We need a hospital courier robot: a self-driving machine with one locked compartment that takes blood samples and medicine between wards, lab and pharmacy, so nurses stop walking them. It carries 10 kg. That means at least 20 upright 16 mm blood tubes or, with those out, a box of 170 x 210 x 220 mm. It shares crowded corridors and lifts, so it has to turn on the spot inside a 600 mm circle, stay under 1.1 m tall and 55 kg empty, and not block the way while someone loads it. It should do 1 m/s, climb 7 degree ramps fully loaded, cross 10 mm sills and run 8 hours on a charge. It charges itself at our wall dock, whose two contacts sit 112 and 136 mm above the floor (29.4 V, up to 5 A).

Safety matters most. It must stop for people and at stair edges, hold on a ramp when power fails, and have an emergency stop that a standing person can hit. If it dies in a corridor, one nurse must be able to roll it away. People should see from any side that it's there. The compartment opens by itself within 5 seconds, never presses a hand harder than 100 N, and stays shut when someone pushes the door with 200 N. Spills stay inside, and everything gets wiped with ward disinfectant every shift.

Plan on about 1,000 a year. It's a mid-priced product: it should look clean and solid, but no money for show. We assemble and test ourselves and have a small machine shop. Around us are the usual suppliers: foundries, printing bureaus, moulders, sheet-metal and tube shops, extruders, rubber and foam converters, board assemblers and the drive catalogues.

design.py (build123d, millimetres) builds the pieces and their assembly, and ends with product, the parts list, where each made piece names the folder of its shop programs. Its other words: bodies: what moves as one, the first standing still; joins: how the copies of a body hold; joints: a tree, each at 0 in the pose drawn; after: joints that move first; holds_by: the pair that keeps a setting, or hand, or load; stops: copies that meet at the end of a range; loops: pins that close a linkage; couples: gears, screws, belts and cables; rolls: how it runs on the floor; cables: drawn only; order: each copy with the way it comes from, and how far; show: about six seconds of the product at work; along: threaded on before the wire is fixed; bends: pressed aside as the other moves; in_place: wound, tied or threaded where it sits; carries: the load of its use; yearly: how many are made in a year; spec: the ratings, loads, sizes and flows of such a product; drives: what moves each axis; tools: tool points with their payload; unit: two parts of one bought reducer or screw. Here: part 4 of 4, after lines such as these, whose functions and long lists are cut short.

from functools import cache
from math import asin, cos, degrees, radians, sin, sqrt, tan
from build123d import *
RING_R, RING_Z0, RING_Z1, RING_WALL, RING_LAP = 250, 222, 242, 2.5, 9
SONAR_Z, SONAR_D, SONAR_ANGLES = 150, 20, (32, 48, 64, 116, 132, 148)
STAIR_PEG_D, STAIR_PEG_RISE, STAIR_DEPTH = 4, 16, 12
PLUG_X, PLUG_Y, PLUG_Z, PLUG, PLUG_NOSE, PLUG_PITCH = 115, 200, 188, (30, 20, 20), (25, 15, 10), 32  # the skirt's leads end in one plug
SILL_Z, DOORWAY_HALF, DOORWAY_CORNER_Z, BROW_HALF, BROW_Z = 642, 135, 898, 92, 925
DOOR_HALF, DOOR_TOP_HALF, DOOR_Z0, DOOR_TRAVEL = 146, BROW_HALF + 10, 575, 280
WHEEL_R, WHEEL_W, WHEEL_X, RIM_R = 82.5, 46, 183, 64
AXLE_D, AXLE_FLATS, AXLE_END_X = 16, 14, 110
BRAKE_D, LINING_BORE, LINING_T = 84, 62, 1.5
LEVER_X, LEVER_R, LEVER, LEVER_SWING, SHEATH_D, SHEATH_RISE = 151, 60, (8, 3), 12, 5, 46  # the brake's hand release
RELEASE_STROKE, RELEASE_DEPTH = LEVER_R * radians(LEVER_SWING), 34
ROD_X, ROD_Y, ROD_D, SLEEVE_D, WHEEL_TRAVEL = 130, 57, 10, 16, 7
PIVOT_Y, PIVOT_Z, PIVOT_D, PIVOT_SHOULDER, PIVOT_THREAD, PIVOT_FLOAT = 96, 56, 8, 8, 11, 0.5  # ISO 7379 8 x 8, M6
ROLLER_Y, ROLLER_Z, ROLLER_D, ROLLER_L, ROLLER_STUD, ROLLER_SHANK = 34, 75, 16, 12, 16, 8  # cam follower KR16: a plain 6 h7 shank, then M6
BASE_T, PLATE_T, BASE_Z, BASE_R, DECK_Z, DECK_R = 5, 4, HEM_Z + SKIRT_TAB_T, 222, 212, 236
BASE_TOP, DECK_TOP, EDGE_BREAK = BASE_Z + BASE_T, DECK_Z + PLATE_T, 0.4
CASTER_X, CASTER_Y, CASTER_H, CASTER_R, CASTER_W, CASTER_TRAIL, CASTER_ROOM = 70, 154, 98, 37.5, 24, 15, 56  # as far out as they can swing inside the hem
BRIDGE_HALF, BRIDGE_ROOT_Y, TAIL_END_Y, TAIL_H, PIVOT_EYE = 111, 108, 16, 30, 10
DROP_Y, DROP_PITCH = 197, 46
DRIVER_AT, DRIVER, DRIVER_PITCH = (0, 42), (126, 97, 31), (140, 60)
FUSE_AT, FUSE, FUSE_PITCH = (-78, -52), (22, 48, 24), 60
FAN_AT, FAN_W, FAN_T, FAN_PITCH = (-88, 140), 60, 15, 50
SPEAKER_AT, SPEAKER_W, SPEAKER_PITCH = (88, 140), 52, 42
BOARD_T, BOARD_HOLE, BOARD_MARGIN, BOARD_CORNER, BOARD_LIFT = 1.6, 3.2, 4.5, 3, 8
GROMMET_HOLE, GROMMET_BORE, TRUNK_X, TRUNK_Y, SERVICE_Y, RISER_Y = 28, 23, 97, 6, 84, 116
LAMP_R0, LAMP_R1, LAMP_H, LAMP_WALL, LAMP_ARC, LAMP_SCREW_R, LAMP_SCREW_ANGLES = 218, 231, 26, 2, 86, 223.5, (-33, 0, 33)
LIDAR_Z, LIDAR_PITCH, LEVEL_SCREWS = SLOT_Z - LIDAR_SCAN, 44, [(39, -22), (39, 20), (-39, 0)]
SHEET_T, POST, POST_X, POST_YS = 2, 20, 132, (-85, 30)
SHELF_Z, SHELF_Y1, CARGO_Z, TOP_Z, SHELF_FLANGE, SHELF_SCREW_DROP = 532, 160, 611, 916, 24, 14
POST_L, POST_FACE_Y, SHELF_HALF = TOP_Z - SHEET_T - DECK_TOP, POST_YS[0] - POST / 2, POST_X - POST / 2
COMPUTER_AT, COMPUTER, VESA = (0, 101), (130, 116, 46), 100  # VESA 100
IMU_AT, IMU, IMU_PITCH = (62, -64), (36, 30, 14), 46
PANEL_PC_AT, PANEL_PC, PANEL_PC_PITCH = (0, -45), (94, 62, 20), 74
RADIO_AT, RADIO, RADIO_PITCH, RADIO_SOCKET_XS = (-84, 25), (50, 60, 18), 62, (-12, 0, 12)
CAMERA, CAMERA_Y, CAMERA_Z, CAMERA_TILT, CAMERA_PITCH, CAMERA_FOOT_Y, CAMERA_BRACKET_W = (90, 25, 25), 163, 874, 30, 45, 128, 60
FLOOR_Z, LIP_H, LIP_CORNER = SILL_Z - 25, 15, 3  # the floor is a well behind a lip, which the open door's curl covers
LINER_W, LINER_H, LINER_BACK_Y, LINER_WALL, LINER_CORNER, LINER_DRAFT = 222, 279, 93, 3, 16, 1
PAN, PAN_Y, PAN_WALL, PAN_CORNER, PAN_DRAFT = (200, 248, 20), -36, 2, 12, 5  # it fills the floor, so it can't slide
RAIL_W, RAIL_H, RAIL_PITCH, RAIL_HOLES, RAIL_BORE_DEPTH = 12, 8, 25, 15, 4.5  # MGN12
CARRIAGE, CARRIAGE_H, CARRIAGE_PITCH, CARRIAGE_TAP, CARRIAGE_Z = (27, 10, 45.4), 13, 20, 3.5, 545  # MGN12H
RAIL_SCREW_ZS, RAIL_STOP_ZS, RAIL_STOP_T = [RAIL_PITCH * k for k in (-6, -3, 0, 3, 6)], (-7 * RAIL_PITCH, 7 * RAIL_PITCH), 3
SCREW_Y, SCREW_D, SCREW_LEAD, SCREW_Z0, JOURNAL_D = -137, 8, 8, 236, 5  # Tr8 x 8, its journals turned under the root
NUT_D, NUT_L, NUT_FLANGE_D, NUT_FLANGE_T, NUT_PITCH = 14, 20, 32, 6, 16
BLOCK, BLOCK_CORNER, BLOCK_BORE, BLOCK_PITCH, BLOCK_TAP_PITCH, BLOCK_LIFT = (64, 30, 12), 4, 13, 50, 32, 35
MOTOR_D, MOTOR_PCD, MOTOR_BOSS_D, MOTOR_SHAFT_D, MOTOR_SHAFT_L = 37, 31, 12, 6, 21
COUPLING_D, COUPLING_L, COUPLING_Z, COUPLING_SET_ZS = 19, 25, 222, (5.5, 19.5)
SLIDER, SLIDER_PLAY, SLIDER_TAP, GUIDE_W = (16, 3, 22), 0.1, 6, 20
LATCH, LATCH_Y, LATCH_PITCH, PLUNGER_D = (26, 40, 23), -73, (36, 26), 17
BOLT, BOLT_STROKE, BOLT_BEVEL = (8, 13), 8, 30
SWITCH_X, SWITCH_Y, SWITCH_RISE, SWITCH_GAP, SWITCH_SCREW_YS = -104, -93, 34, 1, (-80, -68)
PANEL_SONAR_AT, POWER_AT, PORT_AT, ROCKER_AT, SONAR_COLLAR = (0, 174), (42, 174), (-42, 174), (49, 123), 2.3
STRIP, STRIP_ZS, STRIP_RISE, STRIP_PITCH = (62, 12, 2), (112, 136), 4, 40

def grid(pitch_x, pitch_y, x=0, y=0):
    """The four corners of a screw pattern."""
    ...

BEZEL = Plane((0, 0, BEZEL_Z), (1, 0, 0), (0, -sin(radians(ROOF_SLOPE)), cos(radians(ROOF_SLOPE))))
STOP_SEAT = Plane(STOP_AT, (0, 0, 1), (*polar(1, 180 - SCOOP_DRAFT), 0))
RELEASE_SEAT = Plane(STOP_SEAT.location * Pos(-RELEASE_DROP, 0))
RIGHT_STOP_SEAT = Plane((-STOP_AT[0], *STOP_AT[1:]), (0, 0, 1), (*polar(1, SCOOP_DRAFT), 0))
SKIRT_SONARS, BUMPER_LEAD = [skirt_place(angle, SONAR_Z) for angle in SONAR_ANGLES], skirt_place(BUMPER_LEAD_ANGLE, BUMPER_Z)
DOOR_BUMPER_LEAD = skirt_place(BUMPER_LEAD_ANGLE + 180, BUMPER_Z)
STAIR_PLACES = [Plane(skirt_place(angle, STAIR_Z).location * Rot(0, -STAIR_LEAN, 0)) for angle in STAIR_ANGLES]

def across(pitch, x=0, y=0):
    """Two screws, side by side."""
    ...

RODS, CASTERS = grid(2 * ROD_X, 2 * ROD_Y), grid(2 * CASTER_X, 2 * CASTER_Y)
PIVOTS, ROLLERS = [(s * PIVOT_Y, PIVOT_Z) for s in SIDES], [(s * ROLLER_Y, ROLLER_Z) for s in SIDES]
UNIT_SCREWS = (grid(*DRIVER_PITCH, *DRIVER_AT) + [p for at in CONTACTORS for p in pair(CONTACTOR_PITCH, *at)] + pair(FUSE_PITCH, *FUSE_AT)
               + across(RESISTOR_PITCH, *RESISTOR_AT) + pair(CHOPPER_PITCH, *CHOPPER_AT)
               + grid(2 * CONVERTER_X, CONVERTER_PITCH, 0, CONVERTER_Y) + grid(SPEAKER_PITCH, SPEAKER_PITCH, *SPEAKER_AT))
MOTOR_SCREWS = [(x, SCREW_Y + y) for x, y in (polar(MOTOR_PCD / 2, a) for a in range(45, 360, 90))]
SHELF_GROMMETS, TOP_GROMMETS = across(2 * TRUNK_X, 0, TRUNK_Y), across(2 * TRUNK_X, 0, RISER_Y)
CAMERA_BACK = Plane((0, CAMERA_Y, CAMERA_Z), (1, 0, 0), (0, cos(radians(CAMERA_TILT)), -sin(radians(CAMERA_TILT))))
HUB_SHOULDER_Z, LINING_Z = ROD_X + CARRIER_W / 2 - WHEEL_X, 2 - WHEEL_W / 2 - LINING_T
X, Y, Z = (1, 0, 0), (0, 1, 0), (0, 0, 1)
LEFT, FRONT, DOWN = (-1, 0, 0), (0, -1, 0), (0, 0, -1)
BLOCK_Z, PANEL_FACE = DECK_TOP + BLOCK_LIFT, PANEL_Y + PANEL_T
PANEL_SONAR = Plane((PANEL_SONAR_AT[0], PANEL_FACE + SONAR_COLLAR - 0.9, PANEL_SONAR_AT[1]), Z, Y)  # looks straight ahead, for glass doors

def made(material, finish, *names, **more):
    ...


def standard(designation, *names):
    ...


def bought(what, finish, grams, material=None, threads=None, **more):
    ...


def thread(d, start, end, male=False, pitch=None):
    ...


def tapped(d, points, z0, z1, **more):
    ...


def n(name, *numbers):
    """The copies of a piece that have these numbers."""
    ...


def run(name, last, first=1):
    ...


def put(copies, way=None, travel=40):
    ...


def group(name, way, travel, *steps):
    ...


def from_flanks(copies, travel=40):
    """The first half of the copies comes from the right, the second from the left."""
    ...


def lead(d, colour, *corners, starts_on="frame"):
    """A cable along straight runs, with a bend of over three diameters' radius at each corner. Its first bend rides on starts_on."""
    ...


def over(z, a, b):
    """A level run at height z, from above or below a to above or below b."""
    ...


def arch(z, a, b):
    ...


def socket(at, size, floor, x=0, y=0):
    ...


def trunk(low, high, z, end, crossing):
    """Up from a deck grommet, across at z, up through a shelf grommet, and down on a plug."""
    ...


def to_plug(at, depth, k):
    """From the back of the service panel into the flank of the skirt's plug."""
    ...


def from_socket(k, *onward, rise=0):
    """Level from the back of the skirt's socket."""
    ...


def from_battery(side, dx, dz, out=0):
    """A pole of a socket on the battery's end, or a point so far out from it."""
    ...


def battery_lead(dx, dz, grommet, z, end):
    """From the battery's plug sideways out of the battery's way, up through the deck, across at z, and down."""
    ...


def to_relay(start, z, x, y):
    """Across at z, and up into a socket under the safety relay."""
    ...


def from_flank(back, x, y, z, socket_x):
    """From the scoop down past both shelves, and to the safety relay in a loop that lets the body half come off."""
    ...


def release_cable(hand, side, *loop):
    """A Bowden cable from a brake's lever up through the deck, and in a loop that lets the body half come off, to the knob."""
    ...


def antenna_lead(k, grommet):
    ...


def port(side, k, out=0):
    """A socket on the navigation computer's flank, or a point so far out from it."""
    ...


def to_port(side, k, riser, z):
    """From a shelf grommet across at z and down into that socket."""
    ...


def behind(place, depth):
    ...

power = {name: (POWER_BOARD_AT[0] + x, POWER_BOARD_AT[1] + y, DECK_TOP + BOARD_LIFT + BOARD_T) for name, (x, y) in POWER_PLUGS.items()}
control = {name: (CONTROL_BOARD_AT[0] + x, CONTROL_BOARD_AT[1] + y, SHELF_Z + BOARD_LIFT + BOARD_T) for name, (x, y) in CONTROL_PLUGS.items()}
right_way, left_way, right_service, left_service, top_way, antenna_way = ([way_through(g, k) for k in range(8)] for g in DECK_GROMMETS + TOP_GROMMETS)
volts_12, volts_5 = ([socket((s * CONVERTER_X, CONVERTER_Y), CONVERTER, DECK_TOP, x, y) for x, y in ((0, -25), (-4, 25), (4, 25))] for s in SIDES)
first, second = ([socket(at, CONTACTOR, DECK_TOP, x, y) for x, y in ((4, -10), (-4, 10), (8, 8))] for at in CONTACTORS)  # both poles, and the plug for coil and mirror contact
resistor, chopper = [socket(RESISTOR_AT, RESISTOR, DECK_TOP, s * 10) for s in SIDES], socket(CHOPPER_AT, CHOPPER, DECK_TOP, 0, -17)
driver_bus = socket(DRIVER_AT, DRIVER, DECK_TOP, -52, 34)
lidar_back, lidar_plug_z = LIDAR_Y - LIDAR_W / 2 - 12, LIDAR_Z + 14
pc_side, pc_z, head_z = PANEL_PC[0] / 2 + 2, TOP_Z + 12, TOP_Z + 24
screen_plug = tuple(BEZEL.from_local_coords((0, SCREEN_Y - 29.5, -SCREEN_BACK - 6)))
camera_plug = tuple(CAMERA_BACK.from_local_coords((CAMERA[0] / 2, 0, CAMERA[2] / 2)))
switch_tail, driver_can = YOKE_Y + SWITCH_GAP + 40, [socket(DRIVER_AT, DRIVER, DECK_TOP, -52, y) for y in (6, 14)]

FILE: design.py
sonar_chain, brake_x = [*SKIRT_SONARS[:3], PANEL_SONAR, *SKIRT_SONARS[3:]], WHEEL_X + HUB_SHOULDER_Z + 5
under_plug = [(PLUG_X + x, PLUG_Y - y, PLUG_Z - PLUG[1] / 2) for x, y in ((0, 16), (8, 10), (-9, 16))]

HUB = "6.5 inch servo hub motor 24 V 200 W, 5 N m, direct drive, with 1024-line encoder, Hall sensors and spring-applied brake 5 N m, 24 V 12 W, with release lever"
CASTER = "swivel castor 75 x 24, 98 high, 15 trail, 400 N, ball raced"
RELEASE = "16 mm pull knob for two Bowden cables, with a detent that holds it out and an NC contact 24 V"
GEARMOTOR = "37 mm DC gear motor 24 V 19 W, 10:1, 600 rpm, 0.3 N m, with Hall encoder"
SCREW_SET = "lead screw Tr8 x 8 with 5 mm turned journals and flanged nut"
SOLENOID = "spring-engaged solenoid bolt 24 V 8 W, 8 mm stroke, bevelled"
ALU, BENT_ALU, STEEL, TURNED_STEEL = "aluminium 6061-T6", "aluminium 5052-H32", "mild steel S235", "free-cutting steel 11SMnPb30"
BRASS, SHAFT_STEEL, BENT_STAINLESS = "brass C260", "hardened shaft steel", "stainless steel 304"
HANDS, AXIS = ((1, "right", 1), (2, "left", -1)), [(0, 0)]
BRUSHES = n("Brush seal") + run("Side brush", 2)

product = {
    "name": "Hospital courier robot",
    "yearly": 1000,
    "pieces": {
        **made("ABS", "white plastic", "Front body", "Rear body", "Front skirt", "Rear skirt", "Lamp carrier"),
        **made("ABS", "light grey plastic", "Liner", "Door frame", "Spill pan"),
        **made("PC-ABS", "#101114 plastic", "Cap", "Shield", "Door", "Service panel"),
        **made("PC", "#e4ecff plastic", "Light ring"),
        **made("PC", "#3a3c40 plastic", "Side insert"),
        **made("PC", "#101114 plastic", "Camera window"),  # black to the eye, clear to infrared
        **made(STEEL, "zinc steel", "Base plate", "Deck", "Caster bridge", "Axle cap", "Battery tray", "Battery strap", "Battery end plate", "Skirt link", "Cargo shelf", "Door carrier",
               "Pivot block", "Post plate", "Door guide"),
        **made(TURNED_STEEL, "zinc steel", "Spacer"),
        **made(SHAFT_STEEL, "steel", "Guide rod"),
        **made(BENT_STAINLESS, "stainless steel", "Specimen rack", "Rack tier"),
        **made(ALU, "aluminium", "Wheel carrier", "Bearing block", "Lidar plate"),
        **made("aluminium 6063-T6", "aluminium", "Post"),
        **made(BENT_ALU, "aluminium", "Electronics shelf", "Top plate", "Side bracket", "Switch bracket", "Camera bracket", "Screen bracket"),
        **made(BRASS, "nickel", "Charging strip"),
        **made("foam", "black foam", "Battery pad", "Liner pad", "Screen gasket"),
        **made("FR4", "green plastic", "Power board", "Control board"),

        "Hub stator": bought(HUB, "steel", 1400),
        "Hub rotor": bought(HUB, "dark grey paint", 1100),
        "Hub bearing": bought(HUB, "steel", 45),
        "Hub brake": bought(HUB, "blackened steel", 480),
        "Brake lever": bought(HUB, "zinc steel", 6),
        "Brake lining": bought(HUB, "#5a4a3a paint", 8),
        "Tyre": bought(HUB, "black rubber", 420, "rubber"),
        "Caster plate": bought(CASTER, "zinc steel", 95),
        "Caster fork": bought(CASTER, "zinc steel", 180),
        "Caster wheel": bought(CASTER, "light grey plastic", 125),
        "Pivot bush": bought("flanged plain bush 8 x 10 x 6, PTFE-lined bronze", "bronze", 2),
        "Pivot screw": bought("shoulder screw ISO 7379, 8 x 8, M6", "blackened steel", 11, threads=tapped(6, AXIS, 0, -PIVOT_THREAD, male=True, pitch=1)),
        "Carrier roller": bought("needle cam follower KR16, 16 x 11, M6 stud, hexagon socket", "steel", 19, threads=tapped(6, AXIS, -ROLLER_SHANK, -ROLLER_STUD, male=True, pitch=1)),
        "Bush": bought("linear ball bushing LM10UU, 10 x 19 x 29", "steel", 30),
        "Rod sleeve": bought("spacer sleeve 16 x 10.2 x 69", "black plastic", 9, "PA6"),
        "Bump stop": bought("rubber buffer ring 17 x 9.5 x 13.5", "black rubber", 3, "rubber"),
        "Levelling buffer": bought("rubber buffer ring 10 x 3.4 x 6.5", "black rubber", 0.5, "rubber"),
        "Rack mount": bought("self-adhesive rubber foot 12 x 4", "black rubber", 0.5, "rubber"),

        "Brush seal": bought("self-adhesive pile strip 7 x 2.5, 298 long", "black felt", 2, "felt"),
        "Ring tape": bought("self-adhesive foam tape 3 x 1.5", "white foam", 0.5, "foam"),
        "Side brush": bought("self-adhesive pile strip 7 x 2.5, 209 long", "black felt", 1.5, "felt"),
        "Cap brush": bought("self-adhesive pile strip 7 x 5.5, 54 long", "black felt", 0.6, "felt"),
        "Head seal": bought("self-adhesive soft foam tape 30 x 5, trimmed to the hood", "black foam", 2, "foam"),
        "Harness clip": bought("snap-in tie base for a 6 mm slot, with cable tie", "black plastic", 3, "PA6"),
        "Rail stop": bought("end stop for a 12 mm rail, rubber on a steel bush", "black rubber", 2),
        "Deck grommet": bought("rubber grommet 23 x 28 for 4 mm plate", "black rubber", 3, "rubber"),
        "Sheath grommet": bought("rubber grommet 6 x 8 for 4 mm plate", "black rubber", 0.5, "rubber"),
        "Shelf grommet": bought("rubber grommet 23 x 28 for 2 mm sheet", "black rubber", 2, "rubber"),
        "Battery": bought("lithium battery pack 25.2 V 25 Ah in a steel case, with handle, 40 A protection board, thermistor, CAN gauge, and switch and wake inputs", "#2360c8 plastic", 6000),
        "Servo driver": bought("dual hub servo driver 24 V, 2 x 15 A, CAN, with its own logic supply input", "black paint", 430),
        "Contactor": bought("DC contactor 50 A with mirror contact, suppressed coil 24 V 1.5 W (18 to 32 V)", "black plastic", 90),
        "Precharge resistor": bought("aluminium-clad resistor 33 ohm, rated 25 W", "aluminium", 15),
        "Brake chopper": bought("shunt regulator 32 V 15 A with its braking resistor, 200 J a stop", "aluminium", 70),
        "Safety relay": bought("configurable two-channel safety relay 24 V 2 W (18 to 32 V), with test pulses, two 8k2 edge inputs, contactor feedback, delayed output and CAN status", "#e0b818 plastic", 180),
        "Fuse holder": bought("MIDI fuse holder with fuse 30 A 58 V", "black plastic", 45),
        "Converter 12 V": bought("DC-DC converter 24 V to 12 V 6 A (input 18 to 36 V)", "aluminium", 120),
        "Converter 5 V": bought("DC-DC converter 24 V to 5 V 5 A (input 18 to 36 V)", "aluminium", 120),
        "Speaker": bought("loudspeaker 50 mm, 8 ohm 3 W", "black plastic", 60),
        "Fan": bought("fan 60 x 15, 24 V 2 W", "black plastic", 40),
        "Light strip": bought("flexible LED strip 24 V 7 W, 10 mm, self-adhesive", "white plastic", 30, flexible=True),
        "Lidar": bought("planar lidar 270 degrees, 25 m, 12 V 4 W, Ethernet", "#1b3350 paint", 250, threads=tapped(3, across(LIDAR_PITCH), 0, 6)),
        "Depth camera": bought("infrared depth camera 5 V 2 W, USB", "aluminium", 75, threads=tapped(3, across(CAMERA_PITCH), 0, 5)),
        "Drop sensor": bought("addressable time-of-flight drop sensor 5 V 0.3 W", "black plastic", 8),
        "Stair sensor": bought("time-of-flight floor sensor 5 V 0.3 W, 10 ms, isolated solid-state output for a 32 V loop, in an angled 20 mm snap-in housing", "black plastic", 14),
        "Ultrasonic sensor": bought("ultrasonic bus sensor 5 V 0.1 W in a 20 mm snap-in sleeve", "light grey plastic", 12),
        "Bumper strip": bought("self-adhesive safety switch edge 25 x 30, 5 V, with 8k2 end resistor", "light grey rubber", 170, "rubber"),
        "Navigation computer": bought("fanless computer 12 V 25 W, VESA 100", "dark grey paint", 1100, threads=tapped(4, grid(VESA, VESA), 0, 8)),
        "Screen computer": bought("cased display computer 5 V 5 W", "dark grey paint", 160),
        "Inertial unit": bought("six-axis inertial unit 5 V 0.2 W", "#c0281e paint", 35),
        "Lift radio": bought("lift, Wi-Fi and 4G radio 5 V 2 W", "black plastic", 95),
        "Antenna": bought("self-adhesive dipole antenna 100 x 20 with coaxial lead", "black plastic", 8),
        "Skirt plug": bought("blind-mate plug, 18 poles, 9 A, floating", "black plastic", 14),
        "Skirt socket": bought("blind-mate socket, 18 poles, 9 A", "black plastic", 16),
        "Touchscreen": bought("7 inch touchscreen 1024 x 600, 5 V 3 W", "#b9c0ff plastic", 260),
        "Stop button": bought("22 mm emergency stop button, two NC contacts 24 V 3 A", "#c0281e plastic", 50, threads=tapped(22, AXIS, 0, -14, male=True, pitch=1)),
        "Stop button nut": bought("panel nut M22 x 1", "black plastic", 2, threads=tapped(22, AXIS, 0, 6, pitch=1)),
        "Push button": bought("16 mm push button, two changeover contacts 24 V 2 A", "stainless steel", 15, threads=tapped(16, AXIS, 0, -14, male=True, pitch=1)),
        "Release bush": bought(RELEASE, "stainless steel", 30, threads=tapped(16, AXIS, 0, -14, male=True, pitch=1)),
        "Release knob": bought(RELEASE, "black plastic", 18),
        "Service port": bought("16 mm USB-C panel socket", "black plastic", 10, threads=tapped(16, AXIS, 0, -14, male=True, pitch=1)),
        "Button nut": bought("panel nut M16 x 1", "stainless steel", 3, threads=tapped(16, AXIS, 0, 3, pitch=1)),
        "Door motor": bought(GEARMOTOR, "steel", 280, threads=tapped(3, [(x, y - SCREW_Y) for x, y in MOTOR_SCREWS], 0, -6)),
        "Door motor shaft": bought(GEARMOTOR, "steel", 8),
        "Coupling": bought("beam coupling 19 x 25, bores 6 and 5", "aluminium", 16, threads=[thread(4, (2, 0, z), (COUPLING_D / 2, 0, z)) for z in COUPLING_SET_ZS]),
        "Lead screw": bought(SCREW_SET, "stainless steel", 110),
        "Lead nut": bought(SCREW_SET, "brass", 48, threads=tapped(3, grid(NUT_PITCH, NUT_PITCH), 0, -NUT_FLANGE_T)),
        "Block sleeve": bought("spacer sleeve 10 x 4.3 x 35", "aluminium", 6),
        "Rail": bought("ball guide rail MGN12, 375 long", "steel", 245),
        "Carriage": bought("ball guide carriage MGN12H", "steel", 54, threads=[thread(3, (x, -CARRIAGE_H, z), (x, CARRIAGE_TAP - CARRIAGE_H, z)) for x, z in grid(CARRIAGE_PITCH, CARRIAGE_PITCH)]),
        "Nut bar": bought("slot 6 nut bar M3, 375 long", "zinc steel", 100, threads=[thread(3, (0, -9.5, z), (0, -5, z)) for z in (*RAIL_SCREW_ZS, *RAIL_STOP_ZS)]),
        "Corner bracket": bought("die-cast corner bracket 20 x 28 x 28", "aluminium", 11),
        "Door slider": bought("slot 6 slider 16 x 22, acetal, with M3 insert", "black plastic", 3, "acetal (POM)",
                              [thread(3, (0, -POST / 2 - SLIDER[1], 0), (0, SLIDER_TAP - POST / 2 - SLIDER[1], 0))]),
        "Slot nut": bought("slot 6 T-nut M5 with spring ball", "zinc steel", 2, threads=[thread(5, (0, -9.5, 0), (0, -5, 0))]),
        "Latch solenoid": bought(SOLENOID, "zinc steel", 120),
        "Latch bolt": bought(SOLENOID, "steel", 25),
        "Limit switch": bought("inductive proximity sensor M8, 2 mm, NPN, 5 V (4.5 to 5.5 V)", "brass", 15, threads=tapped(8, AXIS, 0, 34, male=True, pitch=1)),
        "Board pillar": bought("hexagon pillar M3 x 8, male and female", "brass", 1.3, threads=tapped(3, AXIS, 0, -5, male=True) + tapped(3, AXIS, BOARD_LIFT, BOARD_LIFT - 6)),
        **standard("BEARING 625", "Bearing inner ring", "Bearing outer ring"),
        **standard("MAGNET 6x2", "Magnet"),
        **standard("SWITCH rocker", "Main switch"),
        # Machine screws and set screws are bought with a dry locking patch
        **standard("ISO4762 M3x8", "Rail screw"),
        **standard("ISO4762 M3x16", "Levelling screw"),
        **standard("ISO4762 M3x20", "Fan screw"),
        **standard("ISO4762 M4x55", "Lower block screw"),
        **standard("ISO4762 M5x16", "Post screw"),
        **standard("ISO4762 M5x25", "Bridge screw"),
        **standard("ISO4762 M5x30", "Shelf bolt", "Cargo bolt"),
        **standard("ISO4762 M6x20", "Axle screw"),
        **standard("ISO7380 M3x5", "Carriage screw", "Socket screw", "Lug screw"),
        **standard("ISO7380 M3x6", "Drop sensor screw", "Board screw", "Shelf screw", "Camera screw", "Unit screw", "Lamp screw", "Slider screw"),
        **standard("ISO7380 M3x8", "Lidar screw", "Motor screw", "Nut screw"),
        **standard("ISO7380 M3x16", "Stop screw"),
        **standard("ISO7380 M4x8", "Computer screw", "Liner screw", "Skirt screw", "Strap screw", "End plate screw"),
        **standard("ISO7380 M4x12", "Upper block screw"),
        **standard("ISO7380 M5x8", "Caster screw", "Bracket screw", "Bracket bolt"),
        **standard("ISO7380 M5x12", "Top screw"),
        **standard("ISO7380 M5x16", "Foot bolt"),
        **standard("ISO7380 M6x16", "Base screw", "Deck screw"),
        **standard("ISO4026 M4x6", "Set screw"),
        **standard("ISO10642 M4x10", "Body screw"),
        **standard("TAPPING 2.9x9.5", "Screen screw", "Panel screw", "Shield screw", "Plug screw"),
        **standard("TAPPING 4.2x13", "Door screw", "Cap screw"),
        **standard("CLINCH M3", "Unit nut"),
        **standard("CLINCH M4", "Tray nut", "Bracket nut", "Liner nut"),
        **standard("CLINCH M5", "Shelf nut"),
        **standard("STANDOFF M3x10", "Standoff"),
        **standard("STUD M3x12", "Strip stud"),
        **standard("ISO4032 M3", "Strip nut"),
        **standard("ISO7040 M5", "Foot nut"),
        **standard("ISO4035 M8x1", "Switch nut"),
    },
    "bodies": {
        "frame": n("Base plate"),
        **{f"{hand} carrier": n("Wheel carrier", k) + n("Hub stator", k) + n("Hub brake", k) + n("Axle cap", k) + n("Axle screw", 2 * k - 1, 2 * k)
           + n("Carrier roller", 2 * k - 1, 2 * k) + n("Bush", 2 * k - 1, 2 * k, 2 * k + 3, 2 * k + 4) for k, hand, _ in HANDS},
        **{f"{hand} lever": n("Brake lever", k) for k, hand, _ in HANDS},
        **{f"bridge {k}": n("Caster bridge", k) + n("Pivot bush", k, k + 2) + n("Caster plate", k, k + 2) + run("Caster screw", 8 * k, 8 * k - 7) for k in (1, 2)},
        **{f"{hand} rim": n("Hub rotor", k) + n("Brake lining", k) + n("Tyre", k) + n("Hub bearing", 2 * k - 1, 2 * k) for k, hand, _ in HANDS},
        **{f"fork {k}": n("Caster fork", k) for k in range(1, 5)},
        **{f"roller {k}": n("Caster wheel", k) for k in range(1, 5)},
        "door leaf": n("Door carrier") + n("Door") + n("Lead nut") + run("Carriage", 2) + run("Carriage screw", 8) + run("Nut screw", 4) + run("Door screw", 4)
        + run("Door slider", 2) + run("Door guide", 2) + run("Slider screw", 2) + run("Lug screw", 2),
        "spindle": n("Lead screw") + n("Coupling") + n("Door motor shaft") + run("Set screw", 2) + run("Bearing inner ring", 2),
        "bolt": n("Latch bolt"),
        "knob": n("Release knob"),
    },
    "joins": [
        *[[bush, f"Wheel carrier-{k}", "glue"] for k in (1, 2) for bush in n("Bush", 2 * k - 1, 2 * k, 2 * k + 3, 2 * k + 4)],
        *[[stop, f"Guide rod-{k}", "press"] for k in range(1, 5) for stop in n("Bump stop", k, k + 4)],
        *[[bush, f"Caster bridge-{k}", "press"] for k in (1, 2) for bush in n("Pivot bush", k, k + 2)],
        *[[f"Bearing outer ring-{k}", f"Bearing block-{k}", "press"] for k in (1, 2)],
        *[[copy, "Lead screw-1", "press"] for copy in run("Bearing inner ring", 2)],  # a j6 push fit on each journal
        *[[copy, "Electronics shelf-1", "press"] for copy in run("Shelf nut", 4) + run("Unit nut", 8) + n("Unit nut", 15, 16) + run("Standoff", 6)],
        *[[copy, "Cargo shelf-1", "press"] for copy in run("Shelf nut", 8, 5) + run("Liner nut", 2)],
        *[[copy, "Battery tray-1", "press"] for copy in run("Tray nut", 4)],
        *[[copy, "Top plate-1", "press"] for copy in run("Unit nut", 14, 9)],
        *[[copy, f"Side bracket-{k}", "press"] for k in range(1, 5) for copy in n("Bracket nut", 2 * k - 1, 2 * k)],
        *[[copy, f"Charging strip-{k}", "press"] for k in (1, 2) for copy in n("Strip stud", 2 * k - 1, 2 * k)],
        *[[copy, "Deck-1", "snap"] for copy in run("Deck grommet", 4) + run("Sheath grommet", 2)],
        *[[copy, "Electronics shelf-1", "snap"] for copy in run("Shelf grommet", 2)],
        *[[copy, "Top plate-1", "snap"] for copy in n("Shelf grommet", 3, 4)],
        *[[copy, f"Post-{k + 2}", "snap"] for k in (1, 2) for copy in n("Harness clip", 2 * k - 1, 2 * k)],
        ["Main switch-1", "Service panel-1", "snap"],  # its own spring catches aren't drawn
        *[[copy, "Rear skirt-1", "snap"] for copy in run("Ultrasonic sensor", 6) + run("Stair sensor", 4)],
        ["Ultrasonic sensor-7", "Service panel-1", "snap"],
        *[["Light strip-1", copy, "glue"] for copy in run("Lamp carrier", 4)],
        *[[f"Magnet-{k}", f"Side insert-{(k + 3) // 4}", "glue"] for k in range(1, 9)],
        *[[f"Magnet-{k}", f"Body screw-{k}", "magnet"] for k in range(1, 9)],
        *[[f"Ring tape-{k}", f"Light ring-{k}", "glue"] for k in (1, 2)],
        ["Bumper strip-1", "Rear skirt-1", "glue"],
        ["Bumper strip-2", "Front skirt-1", "glue"],
        ["Camera window-1", "Cap-1", "glue"],
        ["Screen gasket-1", "Touchscreen-1", "glue"],
        ["Liner pad-1", "Cargo shelf-1", "glue"],
        *[[copy, "Shield-1", "glue"] for copy in BRUSHES],
        ["Door frame-1", "Liner-1", "glue"],
        ["Head seal-1", "Door frame-1", "glue"],
        *[[copy, "Cap-1", "glue"] for copy in run("Cap brush", 2)],
        *[[copy, "Liner-1", "glue"] for copy in run("Antenna", 3)],
        ["Rack tier-1", "Specimen rack-1", "weld"],  # three spot welds in each flange
        ["Spill pan-1", "Liner-1", "rests"],
        *[[copy, "Specimen rack-1", "glue"] for copy in run("Rack mount", 4)],
        *[[copy, "Spill pan-1", "rests"] for copy in run("Rack mount", 4)],
        ["Battery pad-1", "Battery end plate-2", "glue"],
    ],
    "joints": [
        *[{"name": f"{hand} suspension", "type": "slide", "on": "frame", "moves": f"{hand} carrier", "at": [s * ROD_X, ROD_Y, WHEEL_R], "axis": Z,
           "range": [-WHEEL_TRAVEL, WHEEL_TRAVEL], "holds_by": "load"} for _, hand, s in HANDS],  # the robot's weight presses the tyre on the floor, which sets its height
        *[{"name": f"rocker {k}", "type": "hinge", "on": "frame", "moves": f"bridge {k}", "at": [BRIDGE_HALF - BASE_T / 2, y, z], "axis": X} for k, (y, z) in enumerate(PIVOTS, 1)],
        *[{"name": f"{hand} wheel", "type": "hinge", "on": f"{hand} carrier", "moves": f"{hand} rim", "at": [s * WHEEL_X, 0, WHEEL_R], "axis": X} for _, hand, s in HANDS],
        *[{"name": f"caster swivel {k}", "type": "hinge", "on": f"bridge {2 - k % 2}", "moves": f"fork {k}", "at": [x, y, CASTER_H - 10], "axis": Z} for k, (x, y) in enumerate(CASTERS, 1)],
        *[{"name": f"caster roll {k}", "type": "hinge", "on": f"fork {k}", "moves": f"roller {k}", "at": [x, y + CASTER_TRAIL, CASTER_R], "axis": X} for k, (x, y) in enumerate(CASTERS, 1)],
        {"name": "latch", "type": "slide", "on": "frame", "moves": "bolt", "at": [0, LATCH_Y, SHELF_Z + LATCH[2] / 2], "axis": Y, "range": [0, BOLT_STROKE]},
        {"name": "door", "type": "slide", "on": "frame", "moves": "door leaf", "at": [POST_X, POST_FACE_Y - RAIL_H / 2, CARRIAGE_Z], "axis": DOWN,
         "range": [0, DOOR_TRAVEL], "after": {"latch": BOLT_STROKE}},
        {"name": "door screw", "type": "hinge", "on": "frame", "moves": "spindle", "at": [0, SCREW_Y, BLOCK_Z + BLOCK[2]], "axis": Z},
        {"name": "release", "type": "slide", "on": "frame", "moves": "knob", "at": list(RELEASE_SEAT.origin), "axis": list(RELEASE_SEAT.z_dir),
         "range": [0, RELEASE_STROKE], "holds_by": ["Release knob-1", "Release bush-1"]},
        *[{"name": f"{hand} release", "type": "hinge", "on": f"{hand} carrier", "moves": f"{hand} lever", "at": [s * LEVER_X, 0, WHEEL_R], "axis": [-s, 0, 0],
           "range": [0, LEVER_SWING]} for _, hand, s in HANDS],
    ],
    "stops": [
        *[{"joint": f"{hand} suspension", "at": -WHEEL_TRAVEL, "between": [f"Bush-{2 * k + 4}", f"Bump stop-{2 * k}"]} for k, hand, _ in HANDS],
        *[{"joint": f"{hand} suspension", "at": WHEEL_TRAVEL, "between": [f"Bush-{2 * k}", f"Bump stop-{2 * k + 4}"]} for k, hand, _ in HANDS],
        {"joint": "door", "at": 0, "between": ["Carriage-1", "Rail stop-3"]},
        {"joint": "door", "at": DOOR_TRAVEL, "between": ["Carriage-1", "Rail stop-1"]},
        *[{"joint": "latch", "at": at, "between": ["Latch bolt-1", "Latch solenoid-1"]} for at in (0, BOLT_STROKE)],
        *[{"joint": "release", "at": at, "between": ["Release knob-1", "Release bush-1"]} for at in (0, RELEASE_STROKE)],
        *[{"joint": f"{hand} release", "at": at, "between": [f"Brake lever-{k}", f"Hub brake-{k}"]} for k, hand, _ in HANDS for at in (0, LEVER_SWING)],
    ],
    "loops": [{"between": [f"bridge {k}", f"{hand} carrier"], "type": "slot", "at": [s * (BRIDGE_HALF - BASE_T / 2), y, z], "axis": X, "along": Y}
              for k, (y, z) in enumerate(ROLLERS, 1) for _, hand, s in HANDS],
    "couples": [
        {"follows": "door screw", "drive": "door", "ratio": 360 / SCREW_LEAD, "between": ["Lead screw-1", "Lead nut-1"], "unit": True},
        *[{"follows": f"{hand} release", "drive": "release", "ratio": LEVER_SWING / RELEASE_STROKE, "cable": True} for _, hand, _ in HANDS],
    ],
    "drives": [
        *[{"joint": f"{hand} wheel", "by": [f"Hub stator-{k}", f"Hub rotor-{k}"], "rated": 5, "peak": 12, "speed": 830, "brake": True} for k, hand, _ in HANDS],  # 1.2 m/s
        {"joint": "door", "by": ["Door motor-1", "Door motor shaft-1"], "rated": 50, "peak": 50, "speed": 80},  # its driver's 0.58 A limit: about 40 N at the door's edge; it reverses when its encoder slows
        {"joint": "latch", "by": ["Latch solenoid-1", "Latch bolt-1"], "rated": 5, "peak": 10, "speed": 100},
    ],
    "bends": [[copy, "Door-1"] for copy in BRUSHES + run("Cap brush", 2) + n("Head seal")],
    "rolls": {"along": Y, "wheels": [[f"{hand} wheel", f"Tyre-{k}"] for k, hand, _ in HANDS] + [[f"caster roll {k}", f"Caster wheel-{k}"] for k in range(1, 5)]},
    "tools": [{"on": "Liner-1", "at": [0, PAN_Y, FLOOR_Z + LINER_H / 2], "payload_kg": 10}],
    "carries": [{"on": ["Liner-1"], "newtons": 100}],

    # Rails:
    #   25.2 V, 30 A: battery - fuse holder - power board. The main switch enables the pack's protection board, the power button wakes it,
    #     and the control board puts it to sleep over CAN, where it also reads charge, current and temperature.
    #   25.2 V, 20 A: power board F1 - contactor 1 - contactor 2 - servo driver, with its own return - each hub motor (12 A peak; phases, Hall and encoder in one lead).
    #     Contactor 2 closes 0.5 s after contactor 1, once the 33 ohm resistor across it has charged the driver's capacitors.
    #     The brake chopper lies on the driver's own bus and holds it under 32 V when the contactors are open.
    #   25.2 V, 7.5 A: power board F2 - both converters, the control board and the servo driver's logic, which so outlasts a stop.
    #   25.2 V, 3 A: control board F1 - safety relay - each contactor's coil on a channel of its own, and both channels in series - wheel brakes, door bridge and latch.
    #     The relay's inputs are hard-wired: two channels, each with its own test pulses through one contact of each stop button in series,
    #     both bumper strips (8k2, each on its own input),
    #     the four stair sensors in series, the release knob's contact, and the microcontroller's heartbeat. Any of them cuts all four drives,
    #     and the brakes' springs stop and hold the wheels, as they do on any loss of power, whatever their MOSFETs do.
    #     Each stair sensor's output is potential-free, and shut only while it has its 5 V and sees the floor; the relay feeds their loop.
    #     It closes again only on a reset from the screen, and only if both contactors' mirror contacts are shut; the driver then tries each brake.
    #     The release knob opens both brakes by Bowden cables, without current, so that a dead robot can be pushed.
    #     A clamp diode behind the relay takes what the door's motor generates when the door is moved by hand.
    #   12 V, 6 A: converter - navigation computer and lidar.
    #   5 V, 5 A: converter - screen computer, which feeds touchscreen and lift radio.
    #   29.4 V, 5 A: charging strips (sensed by the control board) - blocking diodes, which keep them dead off the dock - power board F3 - battery.
    # Control board: door motor (DRV8871, 0.58 A) and its encoder; each brake, latch, fan and light strip (a MOSFET each, pulsed down to 24 V,
    # the brakes to 3 W each once they are open); limit switches, drop sensors, ultrasonic bus and inertial unit on inputs;
    # heartbeat and reset to the safety relay, each through a 24 V high-side driver;
    # CAN to the safety relay and on to servo driver and battery; RS-232 to the computer.
    # Navigation computer: lidar and screen computer by Ethernet, depth camera and service port by USB, speaker.
    # It travels sensor side first and turns on the spot; door first it only creeps off the dock. The depth camera sees a stair
    # from 0.5 m and more ahead. The stair sensors back it up: they see the floor 350 mm from the axis, ahead of and outside every wheel,
    # and a stop from the 0.3 m/s that the map allows near stairs takes 70 mm.
    # Battery, drive and charging leads are single wires; each other lead holds all its cores. Only the skirt's plug is drawn
    "cables": [
        # Power
        lead(4, "red", *battery_lead(6, 4, left_service[0], 290, socket(FUSE_AT, FUSE, DECK_TOP, 0, -16))),
        lead(4, "red", *arch(266, socket(FUSE_AT, FUSE, DECK_TOP, -2, 16), power["battery"])),
        lead(4, "black", *battery_lead(6, -4, left_service[7], 270, power["battery"])),
        lead(4, "red", *arch(296, power["drives"], first[1])),
        lead(4, "red", *arch(280, first[0], (second[0][0] - 2, *second[0][1:]))),
        lead(4, "red", *arch(284, second[1], socket(DRIVER_AT, DRIVER, DECK_TOP, 25, -41))),
        *[lead(2, "red", *arch(272, end, pole)) for end, pole in zip(resistor, second)],
        lead(4, "red", chopper, *over(264, chopper, (-125, 60)), *over(276, (-80, 60), driver_bus), driver_bus),
        lead(3, "red", *arch(284, power["logic"], socket(DRIVER_AT, DRIVER, DECK_TOP, -20, -41))),
        lead(4, "black", *arch(276, socket(DRIVER_AT, DRIVER, DECK_TOP, 15, -41), power["drives"])),
        *[lead(6, "black", (s * AXLE_END_X, 0, WHEEL_R), (s * 86, 0, WHEEL_R), (s * 94, -80, WHEEL_R), *over(140, (s * 94, -80), (s * (TRUNK_X + 5), TRUNK_Y)),
               *over(280, (s * (TRUNK_X + 5), TRUNK_Y), socket(DRIVER_AT, DRIVER, DECK_TOP, s * 52, -34)), socket(DRIVER_AT, DRIVER, DECK_TOP, s * 52, -34), starts_on=f"{hand} carrier")
          for _, hand, s in HANDS],
        *[lead(3, "yellow", (s * brake_x, 0, WHEEL_R + BRAKE_D / 2), *over(160, (s * brake_x, 0), (s * 122, 36)), (way[0], 36, 150), (*way, 150),
               *over(562, way, control[f"{hand} brake"]), control[f"{hand} brake"], starts_on=f"{hand} carrier") for (_, hand, s), way in zip(HANDS, (right_way[5], left_way[2]))],
        lead(4, "red", *arch(308, power["12 V"], volts_12[0])),
        lead(4, "red", *arch(300, power["5 V"], volts_5[0])),
        lead(4, "red", power["control"], *trunk(power["control"], left_way[6], 330, control["supply"], 572)),
        lead(4, "red", volts_12[1], *over(340, volts_12[1], right_way[0]), *to_port(1, -2, right_way[0], 586)),
        lead(4, "red", volts_12[2], *over(262, volts_12[2], (volts_12[2][0], 96)), (60, 108, 262), (12, 108, lidar_plug_z), (12, lidar_back, lidar_plug_z)),
        lead(4, "red", volts_5[1], *over(400, volts_5[1], right_way[4]), *over(604, right_way[4], top_way[4]), (*top_way[4], head_z), (top_way[4][0], -30, pc_z), (pc_side, -30, pc_z)),
        # Stop circuit and brake release
        lead(4, "yellow", *from_flank(behind(STOP_SEAT, 42), -126, 104, 470, -20)),
        lead(4, "yellow", *from_flank(behind(RIGHT_STOP_SEAT, 42), 126, 104, 470, 20)),
        lead(2, "grey", behind(DOOR_BUMPER_LEAD, 0), behind(DOOR_BUMPER_LEAD, 20), *over(180, behind(DOOR_BUMPER_LEAD, 20), (-114, -90)),
             (*left_service[4], 180), *to_relay(left_service[4], 322, 6, -26)),
        lead(2.5, "grey", *from_flank(tuple(RELEASE_SEAT.from_local_coords((4.5, 0, -RELEASE_DEPTH))), -139, 96, 482, -34)),
        *[lead(3, "yellow", poles[2], *to_relay(poles[2], z, x, -26)) for poles, z, x in ((first, 474, 34), (second, 466, 22))],
        lead(3, "yellow", *from_socket(0, right_service[6], rise=6), *to_relay(right_service[6], 462, 34, 26)),
        lead(4, "yellow", control["relay"], *over(566, control["relay"], left_way[7]), *to_relay(left_way[7], 474, -34, -26)),
        release_cable("right", 1, (160, -50, 380), (150, 70, 420), (0, 150, 445), 445),
        release_cable("left", -1, (-LEVER_X, 50, 270), (-LEVER_X, 50, 350), (-40, 140, 390), 430),
        # On the skirt, to its plug
        *[lead(3, colour, *to_plug((STRIP_PITCH / 2, z), 6, k - 2)) for k, (z, colour) in enumerate(zip(STRIP_ZS, ("black", "red")))],
        lead(3.5, "black", *to_plug(PORT_AT, 24, 0)),
        lead(2.5, "black", *to_plug(ROCKER_AT, 17, 1)),
        lead(2.5, "grey", *to_plug(POWER_AT, 30, 2)),
        *[lead(2.5, "grey", behind(a, 20), behind(a, 44), behind(b, 44), behind(b, 20)) for a, b in zip(sonar_chain, sonar_chain[1:])],
        lead(2.5, "grey", behind(sonar_chain[1], 20), behind(sonar_chain[1], 50), (*under_plug[0][:2], SONAR_Z + 8), under_plug[0]),
        lead(2, "grey", behind(BUMPER_LEAD, 0), behind(BUMPER_LEAD, 20), *over(168, behind(BUMPER_LEAD, 20), under_plug[1]), under_plug[1]),
        *[lead(2, "yellow", behind(a, STAIR_DEPTH), *arch(130, behind(a, STAIR_DEPTH + 9), behind(b, STAIR_DEPTH + 9)), behind(b, STAIR_DEPTH)) for a, b in zip(STAIR_PLACES, STAIR_PLACES[1:])],
        lead(2, "yellow", behind(STAIR_PLACES[1], STAIR_DEPTH), *arch(134, behind(STAIR_PLACES[1], STAIR_DEPTH + 9), under_plug[2])),
        # From the skirt's socket: charging, both switches, sonars, service port
        *[lead(3, colour, *from_socket(k + 1, right_service[1 - k]), *over(312 + 5 * k, right_service[1 - k], power["charge"]), power["charge"]) for k, colour in enumerate(("black", "red"))],
        lead(3, "black", *from_socket(-2), from_battery(1, 0, 0, 24), from_battery(1, 0, 0)),
        lead(3, "grey", *from_socket(0, right_service[2]), *trunk(right_service[2], right_way[2], 370, control["skirt"], 572)),
        lead(3.5, "black", *from_socket(-1, right_service[5]), *over(410, right_service[5], SHELF_GROMMETS[1]), *to_port(-1, -1, SHELF_GROMMETS[1], 604)),
        # Control board
        lead(3, "blue", control["CAN"], *over(578, control["CAN"], left_way[0]), *to_relay(left_way[0], 462, -20, -26)),
        lead(3, "blue", driver_can[0], *to_relay(driver_can[0], 340, -10, -26)),
        lead(3, "blue", *battery_lead(-6, 0, left_service[3], 280, driver_can[1])),
        lead(4, "grey", (3 - MOTOR_D / 2, SCREW_Y, DECK_Z - 78), (left_way[5][0], SCREW_Y, DECK_Z - 78), *over(156, (left_way[5][0], -90), left_way[5]),
             *over(570, left_way[5], control["door"]), control["door"]),
        lead(3, "red", *arch(578, socket((0, LATCH_Y), LATCH, SHELF_Z, 0, 10), control["latch"])),
        lead(2.5, "red", (FAN_AT[0], FAN_AT[1] - 29, DECK_TOP + FAN_T), *over(256, (FAN_AT[0], FAN_AT[1] - 29), (-72, 64)),
             *trunk((-72, 64), left_way[1], 350, control["fan"], 584)),
        lead(2.5, "white", (LAMP_R1 + 2, 6, RING_Z1 - 5), (LAMP_R1 + 2, 6, RING_Z1 + 14), (205, -30, RING_Z1 + 24), *trunk((205, -30), right_way[7], 360, control["light"], 576)),
        lead(3, "grey", (SWITCH_X, switch_tail, DECK_TOP + SWITCH_RISE), (SWITCH_X, -48, DECK_TOP + SWITCH_RISE), *trunk((SWITCH_X, -48), left_way[4], 360, control["low limit"], 590)),
        lead(3, "grey", (SWITCH_X, switch_tail, SHELF_Z + SWITCH_RISE), (SWITCH_X, -48, SHELF_Z + SWITCH_RISE), *over(596, (SWITCH_X, -48), control["high limit"]), control["high limit"]),
        *[lead(2.5, "grey", (0, s * DROP_Y, BASE_TOP + 19), (0, s * DROP_Y, 78), *over(72, (0, s * 96), (88, s * 96)), (88, s * 96, 130), (*way, z), *onward) for s, z, way, onward in (
            (1, 150, right_service[4], trunk(right_service[4], right_way[3], 380, control["rear drop"], 566)),
            (-1, 160, right_way[6], (*over(582, right_way[6], control["front drop"]), control["front drop"])))],
        lead(3, "grey", *arch(570, socket(IMU_AT, IMU, SHELF_Z), control["inertial"])),
        lead(3, "blue", control["computer"], *to_port(-1, -2, control["computer"], 592)),
        # Data
        lead(5, "blue", (-12, lidar_back, lidar_plug_z), (-12, 108, lidar_plug_z), *over(420, (-12, 108), right_way[1]), *to_port(1, -1, right_way[1], 596)),
        lead(2.5, "black", (*SPEAKER_AT, DECK_TOP + 22), (*SPEAKER_AT, 254), (70, 80, 262), *over(430, (70, 80), SHELF_GROMMETS[0]), *to_port(1, 0, SHELF_GROMMETS[0], 604)),
        lead(4, "blue", port(1, 1), (top_way[1][0], *port(1, 1)[1:]), (*top_way[1], head_z + 4), (top_way[1][0], -55, pc_z), (pc_side, -55, pc_z)),
        lead(4, "black", port(1, 2), port(1, 2, 24), (*port(1, 2, 24)[:2], 780), (72, camera_plug[1], 830), (72, *camera_plug[1:]), camera_plug),
        lead(3, "black", (20, PANEL_PC_AT[1] + PANEL_PC[1] / 2 + 2, pc_z), (20, 4, pc_z), *[(x, y, TOP_Z + 4) for x, y in ((72, 4), (72, 108), (-32, 108), (-32, 18))],
             (0, 18, pc_z + 4), (0, 45, screen_plug[2] - 5), screen_plug),  # a service loop, so that the cap lifts off
        *[lead(2, "black", *antenna_lead(k, antenna_way[5 + k])) for k in range(3)],
        lead(3, "black", (-pc_side, -30, pc_z), (RADIO_AT[0] + 14, -30, pc_z), (RADIO_AT[0] + 14, RADIO_AT[1] - RADIO[1] / 2 - 2, pc_z)),
    ],
    "order": [
        put(n("Base plate")), put(run("Drop sensor", 2), Z, 60), put(run("Drop sensor screw", 4), Z, 60),
        *[step for k in (1, 2) for step in group(
            f"caster pair {k}", Z, 120,
            put(n("Caster bridge", k)), *from_flanks(n("Pivot bush", k, k + 2)), *from_flanks(n("Pivot block", k, k + 2)),
            put(n("Pivot screw", k), LEFT), put(n("Pivot screw", k + 2), X),
            *[put(n("Caster plate", c) + n("Caster fork", c) + n("Caster wheel", c), DOWN, 60) for c in (k, k + 2)],
            put(run("Caster screw", 8 * k, 8 * k - 7), DOWN, 90))],
        put(run("Bridge screw", 8), Z, 60),
        put(run("Bump stop", 4), Z, 160),
        *[step for k, hand, _ in HANDS for step in group(
            f"{hand} drive", Z, 200,
            put(n("Wheel carrier", k)), put(n("Bush", 2 * k - 1, 2 * k), Z), put(n("Bush", 2 * k + 3, 2 * k + 4), DOWN),
            put(n("Hub stator", k) + n("Hub rotor", k) + n("Hub brake", k) + n("Brake lever", k) + n("Brake lining", k) + n("Tyre", k) + n("Hub bearing", 2 * k - 1, 2 * k), Z, 110),
            put(n("Axle cap", k), Z, 90), put(n("Axle screw", 2 * k - 1, 2 * k), Z, 100))],
        put(run("Guide rod", 4), Z, 160),
        put(run("Base screw", 4), DOWN, 60), put(run("Spacer", 4), Z, 180), put(run("Base screw", 8, 5), DOWN, 60),
        put(run("Bump stop", 8, 5), Z, 90), put(run("Rod sleeve", 4), Z, 90), put(n("Carrier roller", 1, 2), LEFT), put(n("Carrier roller", 3, 4), X),
        *group(
            "battery tray", Z, 120,
            put(n("Battery tray")), put(n("Tray nut", 1, 2), FRONT), put(n("Tray nut", 3, 4), Y),
            put(n("Battery end plate", 2), FRONT), put(n("End plate screw", 3, 4), FRONT), put(n("Battery pad"), Y)),
        put(run("Battery strap", 2), Z, 160), put(run("Strap screw", 8), Z, 160),

        *group(
            "deck", Z, 120,
            put(n("Deck")), put(run("Deck grommet", 4) + run("Sheath grommet", 2), Z), put(n("Skirt socket"), DOWN), put(run("Socket screw", 2), DOWN),
            put(n("Door motor") + n("Door motor shaft"), DOWN), put(run("Motor screw", 4), Z), put(n("Coupling"), Z), put(n("Set screw", 1), FRONT),
            put(n("Servo driver") + run("Contactor", 2) + n("Precharge resistor") + n("Brake chopper"), Z, 60),
            put(n("Fuse holder") + n("Converter 12 V") + n("Converter 5 V") + n("Speaker") + n("Fan") + n("Switch bracket", 1), Z, 60),
            put(run("Unit screw", len(UNIT_SCREWS) + 2) + run("Fan screw", 4) + run("Board pillar", 6), Z, 70),
            put(n("Power board"), Z, 60), put(run("Board screw", 6), Z, 60),
            put(n("Limit switch", 1), FRONT, 50), put(n("Switch nut", 1), FRONT), put(n("Switch nut", 3), Y),
            *[step for k, way in enumerate((X, LEFT, FRONT, FRONT), 1) for step in group(
                f"post {k}", Z, 60, put(n("Post", k)), put(n("Slot nut", k), DOWN), put(n("Corner bracket", k), way), put(n("Bracket screw", k), way))],
            put(run("Post screw", 4), DOWN, 110), put(run("Foot bolt", 4), Z), put(run("Foot nut", 4), DOWN, 110)),
        put(run("Deck screw", 8), Z, 80), put(n("Harness clip", 1, 2), LEFT, 20), put(n("Harness clip", 3, 4), X, 20),
        put(run("Lamp carrier", 4), Z), put(run("Lamp screw", 12), Z), {"put": n("Light strip"), "in_place": "wound"},
        put(run("Levelling buffer", 3), Z),
        *group("lidar", Z, 60, put(n("Lidar plate")), put(n("Lidar"), Z), put(run("Lidar screw", 2), DOWN)),
        put(run("Levelling screw", 3), Z, 110),
        *group(
            "electronics", Z, 420,
            put(n("Electronics shelf")), put(n("Shelf nut", 1, 2), LEFT), put(n("Shelf nut", 3, 4), X),
            put(run("Unit nut", 8) + run("Standoff", 6), DOWN), put(run("Shelf grommet", 2) + n("Unit nut", 15, 16), Z),
            put(n("Safety relay"), DOWN), put(n("Shelf screw", 15, 16), DOWN),
            put(n("Navigation computer"), Z), put(run("Computer screw", 4), DOWN),
            put(n("Latch solenoid") + n("Latch bolt"), Z, 60), put(n("Inertial unit") + n("Switch bracket", 2) + n("Control board"), Z, 60),
            put(run("Shelf screw", 8) + run("Board screw", 12, 7), Z, 60),
            put(n("Limit switch", 2), FRONT, 50), put(n("Switch nut", 2), FRONT), put(n("Switch nut", 4), Y)),
        *[step for k, way, inward in ((1, X, LEFT), (3, LEFT, X)) for step in group(
            f"side bracket {k}", way, 110, put(n("Side bracket", k)), put(n("Bracket nut", 2 * k - 1, 2 * k), inward, 20))],
        *from_flanks(run("Shelf bolt", 4), 130),
        put(run("Nut bar", 2), Z, 720),
        put(run("Rail", 2), Z, 720), put(run("Rail screw", 10), FRONT), put(run("Carriage", 2), Z, 420),
        put(run("Rail stop", 4), FRONT, 20), put(run("Stop screw", 4), FRONT, 30),
        put(run("Block sleeve", 2), Z),
        # Each bearing is pressed onto its journal on the bench, by its inner ring, with the screw's other end on the anvil.
        *group(
            "door drive", Z, 140,
            put(n("Lead screw") + n("Lead nut")), put(n("Door carrier"), Z, 100), put(run("Nut screw", 4), Z, 80),
            *group("lower bearing", DOWN, 40, put(n("Bearing block", 1)), put(n("Bearing outer ring", 1) + n("Bearing inner ring", 1), Z)),
            *group("upper bearing", Z, 40, put(n("Bearing block", 2)), put(n("Bearing outer ring", 2) + n("Bearing inner ring", 2), DOWN))),
        put(run("Lower block screw", 2), Z, 70), put(n("Set screw", 2), FRONT), put(run("Carriage screw", 8), FRONT),
        *group(
            "cargo shelf", Z, 320,
            put(n("Cargo shelf")), put(n("Shelf nut", 5, 6), LEFT), put(n("Shelf nut", 7, 8), X), put(run("Liner nut", 2), Y), put(n("Liner pad"), Z)),
        *from_flanks(run("Post plate", 4)), *from_flanks(run("Cargo bolt", 4), 130), put(run("Upper block screw", 2), Z),
        put(run("Slot nut", 8, 5), Z, 190),
        *[step for k, way, inward in ((2, X, LEFT), (4, LEFT, X)) for step in group(
            f"side bracket {k}", way, 110, put(n("Side bracket", k)), put(n("Bracket nut", 2 * k - 1, 2 * k), inward, 20))],
        *from_flanks(run("Bracket bolt", 4), 110),
        *[step for k in (1, 2) for step in group(f"door guide {k}", Z, 60, put(n("Door slider", k)), put(n("Door guide", k), FRONT), put(n("Slider screw", k), FRONT))],
        *group("compartment", FRONT, 330, put(n("Liner")), put(n("Door frame"), FRONT, 90), put(n("Head seal"), FRONT, 90), put(run("Antenna", 3), Y)),
        put(run("Liner screw", 2), FRONT, 330),
        {"group": "pan", "steps": [put(n("Spill pan")), *group("rack", Z, 30, put(n("Specimen rack")), put(n("Rack tier"), DOWN), put(run("Rack mount", 4), DOWN))]},
        {"put": ["@pan"], "path": [[0, 0, SILL_Z - FLOOR_Z + 2], [0, -320, 0]]},
        *group(
            "head", Z, 100,
            put(n("Top plate")), put(run("Unit nut", 14, 9), DOWN), put(n("Shelf grommet", 3, 4) + n("Screen computer") + n("Lift radio"), Z),
            *group("camera", Z, 80, put(n("Camera bracket")), put(n("Depth camera"), CAMERA_BACK.z_dir), put(run("Camera screw", 2), -CAMERA_BACK.z_dir, 20)),
            put(run("Shelf screw", 14, 9), Z)),
        put(run("Top screw", 4), Z),
        put(n("Door"), FRONT, 120), put(run("Door screw", 4), Y, 30), *from_flanks(run("Lug screw", 2)),
        *group(
            "cap", Z, 220,
            put(n("Cap")), put(n("Camera window"), Y), put(run("Cap brush", 2), Y),
            *group("screen", DOWN, 240, put(n("Touchscreen")), put(n("Screen gasket"), Z)),
            put(n("Screen bracket"), -BEZEL.z_dir, 60), put(run("Screen screw", 4), DOWN, 240)),
        put(run("Cap screw", 4), DOWN, 100),
        # The battery slides in and out over the caster bridge, with the sensor side's skirt, its own plugs and one end plate off.
        put(n("Battery"), Y, 350),
        {"put": n("Battery end plate", 1), "path": [[0, 32, 0], [0, 0, 34], [0, 150, 0]]},
        put(n("End plate screw", 1, 2), Y, 160),
        *[step for k, way in ((1, Y), (2, FRONT)) for step in group(f"ring {k}", way, 260, put(n("Light ring", k)), put(n("Ring tape", k), Z))],
        *group("door skirt", FRONT, 260, put(n("Front skirt")), put(n("Bumper strip", 2), FRONT, 140)),
        put(run("Skirt link", 2), Y, 25), put(n("Skirt screw", 8, 10), DOWN, 20),
        *group(
            "sensor skirt", Y, 260,
            put(n("Rear skirt")), put(n("Bumper strip"), Y, 140),
            *[put(n("Ultrasonic sensor", k), place.z_dir) for k, place in enumerate(SKIRT_SONARS, 1)],
            *[put(n("Stair sensor", k), place.z_dir) for k, place in enumerate(STAIR_PLACES, 1)],
            put(n("Skirt plug"), FRONT, 220), put(run("Plug screw", 2), FRONT, 220),
            *group(
                "service panel", Y, 90,
                put(n("Service panel")),
                *[step for k in (1, 2) for step in group(f"strip {k}", Y, 30, put(n("Charging strip", k)), put(n("Strip stud", 2 * k - 1, 2 * k), Y))],
                put(n("Ultrasonic sensor", 7) + n("Push button", 1) + n("Service port") + n("Main switch"), Y, 60),
                put(run("Strip nut", 4) + run("Button nut", 2), FRONT, 60), put(n("Strip nut", 5, 6), FRONT, 60)),
            put(run("Panel screw", 4), Y, 60)),
        put(run("Skirt screw", 7) + n("Skirt screw", 9), DOWN, 20),
        *group("door side", FRONT, 260, put(n("Front body")), put(n("Shield"), Y, 220), put(BRUSHES, Y, 220), put(run("Shield screw", 6), Y, 140)),
        *group(
            "sensor side", Y, 260,
            put(n("Rear body")), put(n("Stop button") + n("Release bush") + n("Release knob"), STOP_SEAT.z_dir, 80),
            put(n("Stop button nut") + n("Button nut", 3), -STOP_SEAT.z_dir, 60),
            put(n("Stop button", 2), RIGHT_STOP_SEAT.z_dir, 80), put(n("Stop button nut", 2), -RIGHT_STOP_SEAT.z_dir, 60)),
        *from_flanks(run("Body screw", 8), 60),
        *[step for k, way, inward in ((1, X, LEFT), (2, LEFT, X)) for step in group(
            f"insert {k}", way, 60, put(n("Side insert", k)), put(run("Magnet", 4 * k, 4 * k - 3), inward, 20))],
    ],
    "show": [
        {"light": True, "seconds": 0.3},
        {"move": {"roll": -60}, "seconds": 0.5},
        {"move": {"roll": 0, **{f"caster swivel {k}": 180 for k in range(1, 5)}}, "seconds": 0.5},
        {"move": {"roll": 300}, "seconds": 1},
        {"move": {"latch": BOLT_STROKE}, "seconds": 0.2},
        {"move": {"door": DOOR_TRAVEL}, "seconds": 3.5},
        {"move": {"door": 0}, "seconds": 3.5},
        {"move": {"latch": 0}, "seconds": 0.2},
        {"move": {"roll": 500}, "seconds": 0.9},
    ],
    "spec": {"grams": 46000, "size": [500, 520, 980], "volts": 25.2, "watts": 69, "run_hours": 8},
}
